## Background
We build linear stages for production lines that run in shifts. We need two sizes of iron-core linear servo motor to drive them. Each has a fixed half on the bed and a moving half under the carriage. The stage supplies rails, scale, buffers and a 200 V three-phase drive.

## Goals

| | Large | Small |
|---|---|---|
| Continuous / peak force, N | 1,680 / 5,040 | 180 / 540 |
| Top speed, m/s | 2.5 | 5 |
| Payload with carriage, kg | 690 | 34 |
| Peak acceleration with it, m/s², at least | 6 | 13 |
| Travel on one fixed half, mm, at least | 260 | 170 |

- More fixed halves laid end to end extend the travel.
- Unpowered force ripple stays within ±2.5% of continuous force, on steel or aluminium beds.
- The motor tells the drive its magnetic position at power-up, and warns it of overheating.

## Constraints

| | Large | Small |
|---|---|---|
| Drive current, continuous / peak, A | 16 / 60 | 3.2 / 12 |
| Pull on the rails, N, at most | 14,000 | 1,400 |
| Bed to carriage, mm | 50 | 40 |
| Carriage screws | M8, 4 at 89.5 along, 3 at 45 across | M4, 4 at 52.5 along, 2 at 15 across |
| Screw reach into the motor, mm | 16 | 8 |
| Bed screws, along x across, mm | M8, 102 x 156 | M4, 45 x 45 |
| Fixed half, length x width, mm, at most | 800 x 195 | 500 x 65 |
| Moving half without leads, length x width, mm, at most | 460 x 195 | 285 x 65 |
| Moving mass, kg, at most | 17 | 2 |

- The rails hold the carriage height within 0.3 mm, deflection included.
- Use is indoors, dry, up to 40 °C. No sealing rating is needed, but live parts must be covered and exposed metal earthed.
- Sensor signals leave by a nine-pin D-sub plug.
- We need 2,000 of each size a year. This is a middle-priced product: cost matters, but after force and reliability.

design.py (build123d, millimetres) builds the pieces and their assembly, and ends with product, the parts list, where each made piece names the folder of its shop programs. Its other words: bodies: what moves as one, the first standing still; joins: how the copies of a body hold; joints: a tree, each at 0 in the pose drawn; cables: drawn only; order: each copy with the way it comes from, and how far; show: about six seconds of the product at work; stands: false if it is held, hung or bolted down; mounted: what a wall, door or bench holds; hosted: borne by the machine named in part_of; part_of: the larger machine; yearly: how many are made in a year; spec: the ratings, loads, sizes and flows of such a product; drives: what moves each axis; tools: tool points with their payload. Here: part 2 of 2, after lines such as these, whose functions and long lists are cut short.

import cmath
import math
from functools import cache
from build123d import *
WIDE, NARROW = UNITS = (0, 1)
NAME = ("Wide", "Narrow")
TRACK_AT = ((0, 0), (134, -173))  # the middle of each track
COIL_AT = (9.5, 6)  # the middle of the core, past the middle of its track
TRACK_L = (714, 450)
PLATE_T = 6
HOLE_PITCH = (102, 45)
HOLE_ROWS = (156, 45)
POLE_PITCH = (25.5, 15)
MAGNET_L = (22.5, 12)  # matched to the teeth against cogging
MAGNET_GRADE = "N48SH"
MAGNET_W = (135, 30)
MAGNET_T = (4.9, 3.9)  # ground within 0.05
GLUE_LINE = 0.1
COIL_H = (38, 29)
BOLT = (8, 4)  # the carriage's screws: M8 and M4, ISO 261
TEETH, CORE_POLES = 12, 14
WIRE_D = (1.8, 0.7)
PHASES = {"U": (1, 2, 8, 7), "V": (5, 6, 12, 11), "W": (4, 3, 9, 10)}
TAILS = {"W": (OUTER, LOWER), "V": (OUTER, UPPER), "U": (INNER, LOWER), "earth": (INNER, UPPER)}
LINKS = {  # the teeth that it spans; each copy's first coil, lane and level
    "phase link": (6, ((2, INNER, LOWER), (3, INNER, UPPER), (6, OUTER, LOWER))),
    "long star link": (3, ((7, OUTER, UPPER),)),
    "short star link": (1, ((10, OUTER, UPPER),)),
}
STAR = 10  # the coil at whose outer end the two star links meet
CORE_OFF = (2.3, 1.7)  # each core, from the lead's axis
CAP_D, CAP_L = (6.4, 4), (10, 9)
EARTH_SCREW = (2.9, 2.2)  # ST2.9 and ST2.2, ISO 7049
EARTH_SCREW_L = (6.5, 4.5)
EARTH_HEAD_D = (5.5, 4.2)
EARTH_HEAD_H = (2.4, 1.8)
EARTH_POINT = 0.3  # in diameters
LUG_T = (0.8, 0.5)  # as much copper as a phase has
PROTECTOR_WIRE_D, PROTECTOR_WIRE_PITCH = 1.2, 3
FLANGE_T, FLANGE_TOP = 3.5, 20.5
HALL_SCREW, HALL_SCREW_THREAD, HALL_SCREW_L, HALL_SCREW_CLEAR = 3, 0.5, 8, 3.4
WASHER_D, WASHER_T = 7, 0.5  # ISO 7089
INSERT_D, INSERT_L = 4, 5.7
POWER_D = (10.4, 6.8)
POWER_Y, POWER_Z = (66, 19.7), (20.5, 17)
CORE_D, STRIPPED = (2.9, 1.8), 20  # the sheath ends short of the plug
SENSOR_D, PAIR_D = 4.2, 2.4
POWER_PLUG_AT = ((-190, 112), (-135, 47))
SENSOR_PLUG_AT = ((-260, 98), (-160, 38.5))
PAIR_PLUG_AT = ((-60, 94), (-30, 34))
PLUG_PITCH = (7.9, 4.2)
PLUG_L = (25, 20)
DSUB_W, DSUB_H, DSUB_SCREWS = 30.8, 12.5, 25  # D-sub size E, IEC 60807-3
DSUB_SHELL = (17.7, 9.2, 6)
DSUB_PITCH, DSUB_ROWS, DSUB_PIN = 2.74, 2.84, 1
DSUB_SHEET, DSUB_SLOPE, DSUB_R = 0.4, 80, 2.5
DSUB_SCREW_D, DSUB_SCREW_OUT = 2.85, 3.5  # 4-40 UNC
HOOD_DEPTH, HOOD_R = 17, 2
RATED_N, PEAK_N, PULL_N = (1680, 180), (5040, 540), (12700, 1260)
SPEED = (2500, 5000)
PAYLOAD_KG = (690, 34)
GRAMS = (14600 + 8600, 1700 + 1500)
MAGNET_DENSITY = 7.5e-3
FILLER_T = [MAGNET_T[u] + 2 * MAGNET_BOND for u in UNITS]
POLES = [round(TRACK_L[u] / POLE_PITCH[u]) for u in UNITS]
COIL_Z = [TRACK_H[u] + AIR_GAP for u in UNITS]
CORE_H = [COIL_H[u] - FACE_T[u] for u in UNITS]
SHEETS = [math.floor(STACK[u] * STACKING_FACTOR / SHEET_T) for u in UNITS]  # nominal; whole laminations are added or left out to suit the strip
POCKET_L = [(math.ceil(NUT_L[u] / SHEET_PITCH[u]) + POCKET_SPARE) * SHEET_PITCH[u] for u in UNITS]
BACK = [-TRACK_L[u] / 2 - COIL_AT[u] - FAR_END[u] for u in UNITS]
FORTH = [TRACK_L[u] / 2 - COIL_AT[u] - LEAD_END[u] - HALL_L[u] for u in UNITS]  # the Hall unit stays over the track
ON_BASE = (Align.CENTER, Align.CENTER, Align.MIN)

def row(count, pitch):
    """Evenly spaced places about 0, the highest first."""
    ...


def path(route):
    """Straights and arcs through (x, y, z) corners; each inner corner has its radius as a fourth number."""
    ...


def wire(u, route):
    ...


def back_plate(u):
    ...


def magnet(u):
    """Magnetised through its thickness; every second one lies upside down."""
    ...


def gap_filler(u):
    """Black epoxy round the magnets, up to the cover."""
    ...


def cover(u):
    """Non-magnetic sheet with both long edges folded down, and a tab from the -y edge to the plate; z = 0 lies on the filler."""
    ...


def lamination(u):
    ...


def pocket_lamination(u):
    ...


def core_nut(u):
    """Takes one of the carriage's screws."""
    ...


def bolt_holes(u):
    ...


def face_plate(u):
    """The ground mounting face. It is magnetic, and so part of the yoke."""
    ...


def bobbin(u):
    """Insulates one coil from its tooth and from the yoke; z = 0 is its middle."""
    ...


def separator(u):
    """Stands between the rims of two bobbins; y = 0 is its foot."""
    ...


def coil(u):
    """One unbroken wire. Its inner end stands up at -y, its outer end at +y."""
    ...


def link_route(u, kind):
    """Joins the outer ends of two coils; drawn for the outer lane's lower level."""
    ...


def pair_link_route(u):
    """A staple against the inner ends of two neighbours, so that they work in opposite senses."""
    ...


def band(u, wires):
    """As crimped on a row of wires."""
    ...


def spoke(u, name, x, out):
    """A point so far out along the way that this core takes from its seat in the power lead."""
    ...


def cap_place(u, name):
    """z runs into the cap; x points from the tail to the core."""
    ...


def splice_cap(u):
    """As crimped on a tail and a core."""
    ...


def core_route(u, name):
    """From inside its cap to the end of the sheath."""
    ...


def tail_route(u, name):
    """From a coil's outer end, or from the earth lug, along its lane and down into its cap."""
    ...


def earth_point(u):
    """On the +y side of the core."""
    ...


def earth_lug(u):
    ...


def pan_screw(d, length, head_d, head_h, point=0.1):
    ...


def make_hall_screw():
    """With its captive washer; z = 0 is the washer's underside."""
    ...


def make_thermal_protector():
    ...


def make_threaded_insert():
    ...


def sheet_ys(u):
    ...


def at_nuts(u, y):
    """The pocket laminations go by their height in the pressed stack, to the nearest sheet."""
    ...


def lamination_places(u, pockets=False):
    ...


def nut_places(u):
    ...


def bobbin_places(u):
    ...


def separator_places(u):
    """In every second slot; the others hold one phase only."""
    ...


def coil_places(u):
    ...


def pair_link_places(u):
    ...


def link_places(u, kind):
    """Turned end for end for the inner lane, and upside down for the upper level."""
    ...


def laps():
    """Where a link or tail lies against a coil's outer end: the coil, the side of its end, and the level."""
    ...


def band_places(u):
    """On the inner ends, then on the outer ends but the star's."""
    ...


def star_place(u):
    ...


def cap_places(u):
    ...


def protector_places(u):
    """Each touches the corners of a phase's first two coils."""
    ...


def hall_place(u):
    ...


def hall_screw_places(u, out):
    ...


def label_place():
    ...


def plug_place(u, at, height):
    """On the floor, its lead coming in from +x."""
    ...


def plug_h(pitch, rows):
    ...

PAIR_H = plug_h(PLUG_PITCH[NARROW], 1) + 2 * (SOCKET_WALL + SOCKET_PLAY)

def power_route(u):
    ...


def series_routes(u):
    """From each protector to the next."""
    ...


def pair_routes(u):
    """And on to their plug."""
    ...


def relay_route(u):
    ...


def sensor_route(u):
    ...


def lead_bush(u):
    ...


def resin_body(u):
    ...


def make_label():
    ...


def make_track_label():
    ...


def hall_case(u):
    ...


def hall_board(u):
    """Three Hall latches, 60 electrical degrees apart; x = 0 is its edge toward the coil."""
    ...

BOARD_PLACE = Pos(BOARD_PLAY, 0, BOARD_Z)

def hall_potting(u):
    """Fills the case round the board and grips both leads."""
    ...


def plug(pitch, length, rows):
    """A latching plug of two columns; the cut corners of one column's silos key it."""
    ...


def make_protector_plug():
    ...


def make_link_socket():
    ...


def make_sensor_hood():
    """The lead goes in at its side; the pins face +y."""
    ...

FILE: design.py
def make_sensor_plug():
    """Nine pins in a D shell, between two locking screws; z = 0 lies on the hood."""
    width, height, depth = DSUB_SHELL
    with BuildPart() as shell:
        with BuildSketch():
            RectangleRounded(DSUB_W, DSUB_H, HOOD_R)
        extrude(amount=2 * DSUB_SHEET)
        with BuildSketch() as d_shape:
            Trapezoid(width + DSUB_PIN, height, DSUB_SLOPE)
            fillet(d_shape.vertices(), DSUB_R)
            offset(amount=-DSUB_SHEET, mode=Mode.SUBTRACT)
            with Locations(*[(x, y) for count, y in zip((4, 5), row(2, DSUB_ROWS)) for x in row(count, DSUB_PITCH)]):
                Circle(DSUB_PIN / 2)
        extrude(amount=depth)
        with GridLocations(DSUB_SCREWS, 0, 2, 1):
            Cylinder(DSUB_SCREW_D / 2, DSUB_SCREW_OUT, align=ON_BASE)
    return shell.part


SHELL_PLACE = Plane((-DSUB_W / 2, HOOD_DEPTH / 2, 0), x_dir=(1, 0, 0), z_dir=(0, 1, 0)).location

# ---------------------------------------------------------------- the pieces of each size


def make_wide_back_plate():
    return back_plate(WIDE)


def make_narrow_back_plate():
    return back_plate(NARROW)


def make_wide_magnet():
    return magnet(WIDE)


def make_narrow_magnet():
    return magnet(NARROW)


def make_wide_gap_filler():
    return gap_filler(WIDE)


def make_narrow_gap_filler():
    return gap_filler(NARROW)


def make_wide_cover():
    return cover(WIDE)


def make_narrow_cover():
    return cover(NARROW)


def make_wide_lamination():
    return lamination(WIDE)


def make_narrow_lamination():
    return lamination(NARROW)


def make_wide_pocket_lamination():
    return pocket_lamination(WIDE)


def make_narrow_pocket_lamination():
    return pocket_lamination(NARROW)


def make_wide_core_nut():
    return core_nut(WIDE)


def make_narrow_core_nut():
    return core_nut(NARROW)


def make_wide_face_plate():
    return face_plate(WIDE)


def make_narrow_face_plate():
    return face_plate(NARROW)


def make_wide_bobbin():
    return bobbin(WIDE)


def make_narrow_bobbin():
    return bobbin(NARROW)


def make_wide_coil():
    return coil(WIDE)


def make_narrow_coil():
    return coil(NARROW)


def make_wide_separator():
    return separator(WIDE)


def make_narrow_separator():
    return separator(NARROW)


def make_wide_pair_link():
    return wire(WIDE, pair_link_route(WIDE))


def make_narrow_pair_link():
    return wire(NARROW, pair_link_route(NARROW))


def make_wide_phase_link():
    return wire(WIDE, link_route(WIDE, "phase link"))


def make_narrow_phase_link():
    return wire(NARROW, link_route(NARROW, "phase link"))


def make_wide_long_star_link():
    return wire(WIDE, link_route(WIDE, "long star link"))


def make_narrow_long_star_link():
    return wire(NARROW, link_route(NARROW, "long star link"))


def make_wide_short_star_link():
    return wire(WIDE, link_route(WIDE, "short star link"))


def make_narrow_short_star_link():
    return wire(NARROW, link_route(NARROW, "short star link"))


def make_wide_u_tail():
    return wire(WIDE, tail_route(WIDE, "U"))


def make_narrow_u_tail():
    return wire(NARROW, tail_route(NARROW, "U"))


def make_wide_v_tail():
    return wire(WIDE, tail_route(WIDE, "V"))


def make_narrow_v_tail():
    return wire(NARROW, tail_route(NARROW, "V"))


def make_wide_w_tail():
    return wire(WIDE, tail_route(WIDE, "W"))


def make_narrow_w_tail():
    return wire(NARROW, tail_route(NARROW, "W"))


def make_wide_earth_tail():
    return wire(WIDE, tail_route(WIDE, "earth"))


def make_narrow_earth_tail():
    return wire(NARROW, tail_route(NARROW, "earth"))


def make_wide_splice_band():
    return band(WIDE, 2)


def make_narrow_splice_band():
    return band(NARROW, 2)


def make_wide_star_band():
    return band(WIDE, 3)


def make_narrow_star_band():
    return band(NARROW, 3)


def make_wide_splice_cap():
    return splice_cap(WIDE)


def make_narrow_splice_cap():
    return splice_cap(NARROW)


def make_wide_lead_bush():
    return lead_bush(WIDE)


def make_narrow_lead_bush():
    return lead_bush(NARROW)


def make_wide_earth_lug():
    return earth_lug(WIDE)


def make_narrow_earth_lug():
    return earth_lug(NARROW)


def make_wide_earth_screw():
    return pan_screw(EARTH_SCREW[WIDE], EARTH_SCREW_L[WIDE], EARTH_HEAD_D[WIDE], EARTH_HEAD_H[WIDE], EARTH_POINT)


def make_narrow_earth_screw():
    return pan_screw(EARTH_SCREW[NARROW], EARTH_SCREW_L[NARROW], EARTH_HEAD_D[NARROW], EARTH_HEAD_H[NARROW], EARTH_POINT)


def make_wide_resin_body():
    return resin_body(WIDE)


def make_narrow_resin_body():
    return resin_body(NARROW)


def make_wide_hall_case():
    return hall_case(WIDE)


def make_narrow_hall_case():
    return hall_case(NARROW)


def make_wide_hall_board():
    return hall_board(WIDE)


def make_narrow_hall_board():
    return hall_board(NARROW)


def make_wide_hall_potting():
    return hall_potting(WIDE)


def make_narrow_hall_potting():
    return hall_potting(NARROW)


def make_wide_power_plug():
    return plug(PLUG_PITCH[WIDE], PLUG_L[WIDE], 2)


def make_narrow_power_plug():
    return plug(PLUG_PITCH[NARROW], PLUG_L[NARROW], 2)


def on_track(u, z=0):
    return Pos(*TRACK_AT[u], z)


def on_coil(u):
    return on_track(u, COIL_Z[u]) * Pos(COIL_AT[u], 0, 0)


def magnet_places(u):
    return [on_track(u, PLATE_T + FILLER_T[u] / 2) * Pos(x, 0, 0) * Rot(0, 180 * (k % 2), 0) for k, x in enumerate(row(POLES[u], POLE_PITCH[u]))]


def copies(piece, places, frame=Pos()):
    """The same shape at each place."""
    return [frame * place * piece for place in places]


if __name__ == "__main__":
    wide, narrow = on_coil(WIDE), on_coil(NARROW)
    protector, insert, hall_screw = make_thermal_protector(), make_threaded_insert(), make_hall_screw()
    pair_plug, link_socket, hood, sensor_plug = make_protector_plug(), make_link_socket(), make_sensor_hood(), make_sensor_plug()
    assembly = Compound(children=[
        on_track(WIDE) * make_wide_back_plate(),  # Wide back plate-1
        *copies(make_wide_magnet(), magnet_places(WIDE)),  # Wide magnet
        on_track(WIDE, PLATE_T) * make_wide_gap_filler(),  # Wide gap filler-1
        on_track(WIDE, PLATE_T + FILLER_T[WIDE]) * make_wide_cover(),  # Wide cover-1
        *copies(make_wide_lamination(), lamination_places(WIDE), wide),  # Wide lamination
        *copies(make_wide_pocket_lamination(), lamination_places(WIDE, pockets=True), wide),  # Wide pocket lamination
        *copies(make_wide_core_nut(), nut_places(WIDE), wide),  # Wide core nut
        wide * Pos(0, 0, CORE_H[WIDE]) * make_wide_face_plate(),  # Wide face plate-1
        *copies(make_wide_bobbin(), bobbin_places(WIDE), wide),  # Wide bobbin
        *copies(make_wide_coil(), coil_places(WIDE), wide),  # Wide coil
        *copies(make_wide_separator(), separator_places(WIDE), wide),  # Wide separator
        *copies(make_wide_pair_link(), pair_link_places(WIDE), wide),  # Wide pair link
        *copies(make_wide_phase_link(), link_places(WIDE, "phase link"), wide),  # Wide phase link
        *copies(make_wide_long_star_link(), link_places(WIDE, "long star link"), wide),  # Wide long star link
        *copies(make_wide_short_star_link(), link_places(WIDE, "short star link"), wide),  # Wide short star link
        wide * make_wide_u_tail(),  # Wide U tail-1
        wide * make_wide_v_tail(),  # Wide V tail-1
        wide * make_wide_w_tail(),  # Wide W tail-1
        wide * make_wide_earth_tail(),  # Wide earth tail-1
        *copies(make_wide_splice_band(), band_places(WIDE), wide),  # Wide splice band
        wide * star_place(WIDE) * make_wide_star_band(),  # Wide star band-1
        *copies(make_wide_splice_cap(), cap_places(WIDE), wide),  # Wide splice cap
        wide * make_wide_lead_bush(),  # Wide lead bush-1
        wide * earth_point(WIDE).location * make_wide_earth_lug(),  # Wide earth lug-1
        wide * earth_point(WIDE).offset(LUG_T[WIDE]).location * make_wide_earth_screw(),  # Wide earth screw-1
        *copies(protector, protector_places(WIDE), wide),  # Thermal protector
        *copies(insert, hall_screw_places(WIDE, 0), wide),  # Threaded insert
        wide * make_wide_resin_body(),  # Wide resin body-1
        wide * hall_place(WIDE) * make_wide_hall_case(),  # Wide Hall case-1
        wide * hall_place(WIDE) * BOARD_PLACE * make_wide_hall_board(),  # Wide Hall board-1
        wide * hall_place(WIDE) * make_wide_hall_potting(),  # Wide Hall potting-1
        *copies(hall_screw, hall_screw_places(WIDE, FLANGE_T), wide),  # Hall screw
        wide * plug_place(WIDE, POWER_PLUG_AT, plug_h(PLUG_PITCH[WIDE], 2)) * make_wide_power_plug(),  # Wide power plug-1
        wide * plug_place(WIDE, PAIR_PLUG_AT, PAIR_H) * pair_plug,  # Protector plug-1
        wide * plug_place(WIDE, PAIR_PLUG_AT, PAIR_H) * link_socket,  # Link socket-1
        wide * plug_place(WIDE, SENSOR_PLUG_AT, DSUB_H) * hood,  # Sensor hood-1
        wide * plug_place(WIDE, SENSOR_PLUG_AT, DSUB_H) * SHELL_PLACE * sensor_plug,  # Sensor plug-1
        on_track(NARROW) * make_narrow_back_plate(),  # Narrow back plate-1
        *copies(make_narrow_magnet(), magnet_places(NARROW)),  # Narrow magnet
        on_track(NARROW, PLATE_T) * make_narrow_gap_filler(),  # Narrow gap filler-1
        on_track(NARROW, PLATE_T + FILLER_T[NARROW]) * make_narrow_cover(),  # Narrow cover-1
        *copies(make_narrow_lamination(), lamination_places(NARROW), narrow),  # Narrow lamination
        *copies(make_narrow_pocket_lamination(), lamination_places(NARROW, pockets=True), narrow),  # Narrow pocket lamination
        *copies(make_narrow_core_nut(), nut_places(NARROW), narrow),  # Narrow core nut
        narrow * Pos(0, 0, CORE_H[NARROW]) * make_narrow_face_plate(),  # Narrow face plate-1
        *copies(make_narrow_bobbin(), bobbin_places(NARROW), narrow),  # Narrow bobbin
        *copies(make_narrow_coil(), coil_places(NARROW), narrow),  # Narrow coil
        *copies(make_narrow_separator(), separator_places(NARROW), narrow),  # Narrow separator
        *copies(make_narrow_pair_link(), pair_link_places(NARROW), narrow),  # Narrow pair link
        *copies(make_narrow_phase_link(), link_places(NARROW, "phase link"), narrow),  # Narrow phase link
        *copies(make_narrow_long_star_link(), link_places(NARROW, "long star link"), narrow),  # Narrow long star link
        *copies(make_narrow_short_star_link(), link_places(NARROW, "short star link"), narrow),  # Narrow short star link
        narrow * make_narrow_u_tail(),  # Narrow U tail-1
        narrow * make_narrow_v_tail(),  # Narrow V tail-1
        narrow * make_narrow_w_tail(),  # Narrow W tail-1
        narrow * make_narrow_earth_tail(),  # Narrow earth tail-1
        *copies(make_narrow_splice_band(), band_places(NARROW), narrow),  # Narrow splice band
        narrow * star_place(NARROW) * make_narrow_star_band(),  # Narrow star band-1
        *copies(make_narrow_splice_cap(), cap_places(NARROW), narrow),  # Narrow splice cap
        narrow * make_narrow_lead_bush(),  # Narrow lead bush-1
        narrow * earth_point(NARROW).location * make_narrow_earth_lug(),  # Narrow earth lug-1
        narrow * earth_point(NARROW).offset(LUG_T[NARROW]).location * make_narrow_earth_screw(),  # Narrow earth screw-1
        *copies(protector, protector_places(NARROW), narrow),  # Thermal protector
        *copies(insert, hall_screw_places(NARROW, 0), narrow),  # Threaded insert
        narrow * make_narrow_resin_body(),  # Narrow resin body-1
        narrow * hall_place(NARROW) * make_narrow_hall_case(),  # Narrow Hall case-1
        narrow * hall_place(NARROW) * BOARD_PLACE * make_narrow_hall_board(),  # Narrow Hall board-1
        narrow * hall_place(NARROW) * make_narrow_hall_potting(),  # Narrow Hall potting-1
        *copies(hall_screw, hall_screw_places(NARROW, FLANGE_T), narrow),  # Hall screw
        narrow * plug_place(NARROW, POWER_PLUG_AT, plug_h(PLUG_PITCH[NARROW], 2)) * make_narrow_power_plug(),  # Narrow power plug-1
        narrow * plug_place(NARROW, PAIR_PLUG_AT, PAIR_H) * pair_plug,  # Protector plug-2
        narrow * plug_place(NARROW, PAIR_PLUG_AT, PAIR_H) * link_socket,  # Link socket-2
        narrow * plug_place(NARROW, SENSOR_PLUG_AT, DSUB_H) * hood,  # Sensor hood-2
        narrow * plug_place(NARROW, SENSOR_PLUG_AT, DSUB_H) * SHELL_PLACE * sensor_plug,  # Sensor plug-2
        narrow * label_place() * make_label(),  # Label-1
        on_track(NARROW, PLATE_T) * Pos(TRACK_L[NARROW] / 2 - HOLE_PITCH[NARROW], HOLE_ROWS[NARROW] / 2) * make_track_label(),  # Track label-1
    ])


def folder(name):
    return name.lower().replace(" ", "_")


def pieces_of(u):
    made = {
        "back plate": ("mild steel S235", "#b9cde4 zinc steel"),
        "gap filler": ("cast epoxy", "black plastic"),  # filled, and cured at 60 C at most, for the magnets' sake
        "cover": ("stainless steel 304", "stainless steel"),
        "lamination": ("electrical steel M400-50A", "steel"),
        "pocket lamination": ("electrical steel M400-50A", "steel"),
        "core nut": ("sintered steel", "steel"),
        "face plate": ("stainless steel 430", ("stainless steel", "#85807e steel")[u]),
        "bobbin": ("PBT-GF30 V0", "#efe6c8 plastic"),
        "separator": ("PET", "#efe6c8 plastic"),
        **{name: ("copper", "copper") for name in ("coil", "pair link", *LINKS, *(f"{name} tail" for name in TAILS))},
        "lead bush": ("rubber CR", "black rubber"),
        "resin body": ("cast epoxy", "#242322 plastic"),  # filled, class B; potted under vacuum and cured at 100 C at most
        "Hall case": ("PBT-GF30 V0", "light grey plastic"),
        "Hall board": ("FR4", "green plastic"),
    }
    size = f"{MAGNET_W[u]} x {MAGNET_L[u]} x {MAGNET_T[u]}"
    bought = {
        "magnet": {"bought": f"NdFeB block magnet {MAGNET_GRADE} {size}, nickel-plated", "finish": "nickel", "grams": round(MAGNET_W[u] * MAGNET_L[u] * MAGNET_T[u] * MAGNET_DENSITY, 1)},
        "earth lug": {"bought": f"solder lug with a {EARTH_SCREW[u] + 2 * GLUE_LINE:.1f} hole, tinned copper", "material": "copper", "finish": "tin", "grams": (0.3, 0.1)[u]},
        "earth screw": {"bought": f"TAPPING {EARTH_SCREW[u]}x{EARTH_SCREW_L[u]}"},
        **{name: {"bought": f"crimp splice band for {wires} enamelled wires of {WIRE_D[u]}, tinned brass", "material": "brass C260", "finish": "tin"} for name, wires in (("splice band", 2), ("star band", 3))},
        "splice cap": {"bought": f"closed-end crimp splice for {(6, 1.5)[u]} mm2, tinned copper in a nylon cap, 600 V", "finish": "white plastic", "grams": (0.9, 0.3)[u]},
        "Hall potting": {"bought": "two-part epoxy potting compound, black", "finish": "black plastic", "grams": (7, 6)[u]},
        "power plug": {"bought": f"keyed power plug, 4-way, {PLUG_PITCH[u]} pitch, 600 V {(55, 13)[u]} A", "material": "PA6 V0", "finish": ("black plastic", "white plastic")[u], "grams": (15, 4)[u]},
    }
    return {**{f"{NAME[u]} {name}": {"folder": folder(f"{NAME[u]} {name}"), "material": material, "finish": finish} for name, (material, finish) in made.items()},
            **{f"{NAME[u]} {name}": piece for name, piece in bought.items()}}


def named(u, piece, count=1):
    return [f"{NAME[u]} {piece}-{k + 1}" for k in range(count)]


def shared(u, piece, count=1):
    """That unit's copies of a piece that both units use."""
    return [f"{piece}-{u * count + k + 1}" for k in range(count)]

class Unit:
    """The names of one unit's copies."""

    def __init__(self, u):
        self.u, self.body, self.axis = u, f"{NAME[u].lower()} mover", f"{NAME[u].lower()} axis"
        one = lambda piece: named(u, piece)[0]
        self.plate, self.magnets, self.filler, self.cover = one("back plate"), named(u, "magnet", POLES[u]), one("gap filler"), one("cover")
        kinds = {pockets: iter(named(u, "pocket " * pockets + "lamination", SHEETS[u])) for pockets in (False, True)}
        self.sheets = [next(kinds[at_nuts(u, y)]) for y in sheet_ys(u)]
        self.nuts, self.face = named(u, "core nut", len(bolt_holes(u))), one("face plate")
        self.pockets = {nut: [sheet for sheet, y in zip(self.sheets, sheet_ys(u)) if abs(y - at) < POCKET_L[u] / 2] for nut, (_, at) in zip(self.nuts, bolt_holes(u))}
        self.bobbins, self.coils, self.separators = named(u, "bobbin", TEETH), named(u, "coil", TEETH), named(u, "separator", TEETH // 2 + 1)
        self.pair_links = named(u, "pair link", TEETH // 2)
        self.links = {name: level for kind, (_, seats) in LINKS.items() for name, (*_, level) in zip(named(u, kind, len(seats)), seats)}
        self.tails, self.caps = {name: one(f"{name} tail") for name in TAILS}, dict(zip(TAILS, named(u, "splice cap", len(TAILS))))
        self.bands = {name: [self.coils[k], self.pair_links[k // 2]] for k, name in enumerate(named(u, "splice band", TEETH))}  # with the wires in each
        outer = iter(named(u, "splice band", len(band_places(u)))[TEETH:])
        for (number, *_), joined in zip(laps(), [link for link in self.links for _ in range(2)] + [self.tails[phase] for phase in PHASES]):
            self.bands.setdefault(one("star band") if number == STAR else next(outer), [self.coils[number - 1]]).append(joined)
        self.lug, self.earth_screw, self.bush = one("earth lug"), one("earth screw"), one("lead bush")
        self.protectors, self.inserts, self.resin = shared(u, "Thermal protector", len(PHASES)), shared(u, "Threaded insert", 2), one("resin body")
        self.case, self.board, self.potting, self.screws = one("Hall case"), one("Hall board"), one("Hall potting"), shared(u, "Hall screw", 2)
        self.power_plug = one("power plug")
        self.pair_plugs = shared(u, "Protector plug") + shared(u, "Link socket")
        self.sensor_plugs = shared(u, "Sensor hood") + shared(u, "Sensor plug")
        self.labels, self.track_labels = (["Label-1"], ["Track label-1"]) if u == NARROW else ([], [])

    def moving(self):
        return [*self.sheets, *self.nuts, self.face, *self.bobbins, *self.coils, *self.separators, *self.pair_links, *self.links, *self.tails.values(), *self.bands, *self.caps.values(), self.bush, self.lug, self.earth_screw,
                *self.protectors, *self.inserts, self.resin, self.case, self.board, self.potting, *self.screws, self.power_plug, *self.pair_plugs, *self.sensor_plugs, *self.labels]

    def joins(self):
        sides, middle = (self.sheets[0], self.sheets[-1]), self.sheets[len(self.sheets) // 2]
        glued = [*((magnet, self.plate) for magnet in self.magnets), (self.cover, self.filler), *((self.cover, magnet) for magnet in self.magnets),
                 *zip(self.sheets, self.sheets[1:]),  # bonding varnish, baked under pressure
                 *((nut, sheet) for nut, pocket in self.pockets.items() for sheet in (pocket[2], pocket[-3])), (self.face, middle),
                 *((bobbin, middle) for bobbin in self.bobbins), *zip(self.separators, [*self.bobbins[::2], self.bobbins[-1]]),
                 (self.potting, self.case), (self.potting, self.board), *((label, self.resin) for label in self.labels), *((label, self.plate) for label in self.track_labels)]
        welded = [(self.cover, self.plate),  # two spots through the cover's tab earth it, on a patch masked from the zinc
                  *((self.face, sheet) for sheet in sides)]  # a short laser seam across each end of the face plate, under the resin, earths it and every lamination; it carries no load
        soldered = [(self.tails["earth"], self.lug)]
        crimped = [*((band, wire) for band, wires in self.bands.items() for wire in wires), *((self.caps[name], self.tails[name]) for name in TAILS)]
        cast_in = [*((self.resin, inside) for inside in (*sides, self.face, *self.bobbins, *self.protectors, self.bush, *self.inserts)), *((self.filler, inside) for inside in (self.plate, *self.magnets))]
        kinds = {"glue": glued, "weld": welded, "linked": zip(self.coils, self.bobbins), "solder": soldered, "crimp": crimped, "overmould": cast_in}
        return [[*pair, how] for how, pairs in kinds.items() for pair in pairs]

    def order(self):
        put = lambda names, way, travel: {"put": names if isinstance(names, list) else [names], "from": way, "travel": travel}
        pour = lambda name: {"put": [name], "in_place": "poured"}
        up, down, far_side, near_side, lead_end = [0, 0, 1], [0, 0, -1], [0, 1, 0], [0, -1, 0], [1, 0, 0]
        u, name = self.u, NAME[self.u].lower()
        links = sorted(self.links, key=self.links.get)
        track = [{"put": [self.plate]}, put(self.magnets, up, 20), pour(self.filler), put(self.cover, up, 20), *(put(label, up, 10) for label in self.track_labels)]  # a toothed jig spaces the magnets while their glue sets
        hall = [{"put": [self.case]}, put(self.board, [-1, 0, 0], 40), pour(self.potting)]
        earth = [{"put": [self.lug]}, put(self.tails["earth"], far_side, 10)]
        stack = [{"put": self.sheets[:1]}]  # its height is gauged under the press before each row of pockets and before the last sheets
        for sheet in self.sheets[1:]:  # each row of nuts goes into its pockets before the next whole lamination shuts them
            nuts = [nut for nut, pocket in self.pockets.items() if pocket[-1] == sheet]
            stack += [put(sheet, near_side, 5)] + [put(nuts, near_side, 15)] * bool(nuts)
        coils = []
        for k, (bobbin, coil) in enumerate(zip(self.bobbins, self.coils), 1):  # each is wound on its bobbin, pushed on its tooth by itself, and set from the stack's +y side
            coils += [{"group": f"{name} bobbin {k}", "steps": [{"put": [bobbin]}, {"put": [coil], "in_place": "wound"}]}, put(f"@{name} bobbin {k}", down, 40)]
        tail = lambda phase: {"put": [self.tails[phase]], "path": [[4, 0, 0], [0, 0, 40]]}
        mover = [*stack, put(self.face, up, 10),  # the nuts lie dry while the stack is baked; then a jig holds them on their hole pattern, and the face plate flush with the +y side, while the glue sets
                 *coils, put(self.separators, down, 30), put(self.pair_links, up, 15),
                 tail("U"), {"group": f"{name} earth", "steps": earth}, put(f"@{name} earth", up, 20), put(self.earth_screw, far_side, 20),
                 *(put(link, up, 30) for link in links), tail("W"), tail("V"), {"put": list(self.bands), "in_place": "wound"},  # the splicer rolls each band round its lap
                 put(self.protectors, near_side, 10),
                 put(self.bush, lead_end, 15), *(put(cap, list(cap_place(u, core).z_dir), CAP_L[u]) for core, cap in self.caps.items()),
                 put(self.inserts, lead_end, 15),  # the mould's slide holds the bush and the inserts
                 pour(self.resin),  # pins in the mould plug the nuts' threads; the face is skimmed to height afterward, which has no step here
                 {"group": f"{name} Hall unit", "steps": hall}, put(f"@{name} Hall unit", lead_end, 30), put(self.screws, lead_end, 40),
                 put(self.power_plug, far_side, 30), put(self.pair_plugs, far_side, 30), put(self.sensor_plugs, far_side, 30), *(put(label, [-1, 0, 0], 10) for label in self.labels)]
        return [{"group": f"{name} track", "steps": track}, put(f"@{name} track", up, 60), {"group": f"{name} coil", "steps": mover},
                put(f"@{name} coil", lead_end, TRACK_L[u])]  # bolted under the machine's carriage, and rolled over the magnets on its rails

    def station(self, at, heading, aside=(0, 0)):
        """A point of a cable, to the left of and above a lead's axis."""
        left = Vector(0, 0, 1).cross(heading).normalized() if any(aside) else Vector()
        return [self.body, list((on_coil(self.u) * Pos(at + left * aside[0] + heading.cross(left) * aside[1])).position), list(heading)]

    def cable(self, d, finish, route, aside=(0, 0), on_to=()):
        edges = path(route)
        stations = [(edge, t) for edge in edges for t in ((0, 0.5) if edge.geom_type == GeomType.CIRCLE else (0,))] + [(edges[-1], 1)]
        return {"d": d, "finish": finish, "through": [*(self.station(edge @ t, edge % t, aside) for edge, t in stations), *on_to]}

    def core(self, name, colour):
        """From its cap, through the bush and the power lead's sheath, to one way of the plug."""
        u = self.u
        _, y, z = spoke(u, name, 0, 0)
        left, up, spread = y - POWER_Y[u], z - POWER_Z[u], PLUG_PITCH[u] / CORE_OFF[u] / 2
        back = plug_place(u, POWER_PLUG_AT, plug_h(PLUG_PITCH[u], 2)).position
        way = self.station(back, Vector(-1, 0, 0), ((left - up) * spread, (left + up) * spread))
        sheathed = self.cable(CORE_D[u], colour, power_route(u), (left, up), [way])
        return self.cable(CORE_D[u], f"{colour} plastic", core_route(u, name), on_to=sheathed["through"][1:])

    def cables(self):
        u = self.u
        return [self.cable(POWER_D[u], "black rubber", power_route(u)),
                *(self.core(name, colour) for name, colour in (("U", "red"), ("V", "white"), ("W", "black"), ("earth", "green and yellow"))),
                *(self.cable(PROTECTOR_WIRE_D, "white plastic", route) for route in series_routes(u) + pair_routes(u)),
                self.cable(PAIR_D, "white plastic", relay_route(u)), self.cable(SENSOR_D, "dark grey rubber", sensor_route(u))]

    def loads(self):
        """The share of the core's pull, and of the peak force, that one magnet under the core bears."""
        u = self.u
        return [{"on": self.magnets[POLES[u] // 2], "newtons": force[u] / CORE_POLES, "way": way} for force, way in ((PULL_N, [0, 0, 1]), (PEAK_N, [1, 0, 0]))]

    def face_middle(self):
        return list((on_coil(self.u) * Pos(0, 0, COIL_H[self.u])).position)


units = [Unit(u) for u in UNITS]
PAIR_NAME = "latching connector pair, 2-way, 4.2 pitch, 250 V 5 A"
DSUB_NAME = "D-sub plug, 9-pin, with side-entry hood and two 4-40 UNC screws"

product = {
    "name": "Iron-core linear servomotors, wide and narrow",
    "yearly": 2000,
    "part_of": "linear stage",  # which has the rails, the scale, the buffers and the drive
    "stands": False,
    "mounted": [m.plate for m in units],  # on the machine's bed; its carriage holds each coil by the core nuts
    "pieces": {
        **pieces_of(WIDE),
        **pieces_of(NARROW),
        "Label": {"folder": "label", "material": "PET", "finish": "white plastic"},
        "Track label": {"folder": "track_label", "material": "PET", "finish": "white plastic"},
        "Thermal protector": {"bought": "bimetal thermal protector in a 4 kV insulating sleeve, normally closed, 120 C, 250 V 2 A", "finish": "white plastic", "grams": 1},
        "Threaded insert": {"bought": f"INSERT M{HALL_SCREW}x{INSERT_L}"},
        "Hall screw": {"bought": f"pan head screw M{HALL_SCREW}x{HALL_SCREW_L} with captive washer and locking patch", "finish": "zinc steel", "grams": 0.8,
                       "threads": [{"male": True, "d": HALL_SCREW, "pitch": HALL_SCREW_THREAD, "from": [0, 0, 0], "to": [0, 0, WASHER_T - HALL_SCREW_L]}]},
        "Protector plug": {"bought": PAIR_NAME, "finish": "white plastic", "grams": 1.5},
        "Link socket": {"bought": PAIR_NAME, "finish": "white plastic", "grams": 2},
        "Sensor hood": {"bought": DSUB_NAME, "finish": "dark grey plastic", "grams": 8},
        "Sensor plug": {"bought": DSUB_NAME, "finish": "nickel", "grams": 3.5},
    },
    "bodies": {"tracks": [name for m in units for name in (m.plate, *m.magnets, m.filler, m.cover, *m.track_labels)], **{m.body: m.moving() for m in units}},
    "joins": [join for m in units for join in m.joins()],
    # Each range is that on one track; tracks butt end to end for more.
    "joints": [{"name": m.axis, "type": "slide", "on": "tracks", "moves": m.body, "at": m.face_middle(), "axis": [1, 0, 0], "range": [BACK[m.u], FORTH[m.u]], "hosted": True} for m in units],
    "drives": [{"joint": m.axis, "by": [m.magnets[POLES[m.u] // 2], m.coils[TEETH // 2]], "rated": RATED_N[m.u], "peak": PEAK_N[m.u], "speed": SPEED[m.u], "brake": False} for m in units],
    "tools": [{"on": m.face, "at": m.face_middle(), "payload_kg": PAYLOAD_KG[m.u]} for m in units],
    # Motor rail: 200 V three-phase from the machine's servo drive, through the power plug, the lead and the splice caps to the U, V and W tails.
    #   Wide: 14.4 A rated, 53.9 A peak, AWG12. Narrow: 2.9 A rated, 10.5 A peak, AWG19. Fuses and current limit are in the drive.
    #   The fourth core earths the coil's iron through the earth tail, lug, screw and welds. A track has no live part, and is bolted to the machine's earthed bed; its cover is earthed by the tab welded to its back plate.
    # Sensor rail: 5 V, 25 mA from the drive's encoder converter, through pins 1 and 5 of the sensor plug to the Hall board; pins 2 to 4 bring the pole signals back.
    # Thermal protectors: three in series, through their pair, the two-way plug and the link lead to the Hall board, then pin 9 and 0 V. When one opens, the drive cuts the motor rail.
    # The sensor lead's six wires and the link's two are soldered into the board's holes; only their sheaths are drawn
    # Scale, brake, limit switches and stop button belong to the machine, and act on its drive.
    "cables": [cable for m in units for cable in m.cables()],
    "order": [step for m in units for step in m.order()],
    "show": [
        {"move": {units[WIDE].axis: BACK[WIDE], units[NARROW].axis: FORTH[NARROW]}, "seconds": 1.2},
        {"move": {units[WIDE].axis: FORTH[WIDE], units[NARROW].axis: BACK[NARROW]}, "seconds": 1.4},
        {"move": {units[NARROW].axis: FORTH[NARROW]}, "seconds": 0.7},
        {"move": {units[WIDE].axis: BACK[WIDE], units[NARROW].axis: BACK[NARROW]}, "seconds": 1.4},
        {"move": {units[WIDE].axis: 0, units[NARROW].axis: 0}, "seconds": 1.2},
    ],
    "spec": {
        "size": [None, None, COIL_Z[WIDE] + COIL_H[WIDE]],
        "grams": sum(GRAMS),
        "volts": 200,
        "ip": 0,
        "mates": [[m.nuts[0], f"M{BOLT[m.u]}"] for m in units],
        "loads": [load for m in units for load in m.loads()],
    },
}
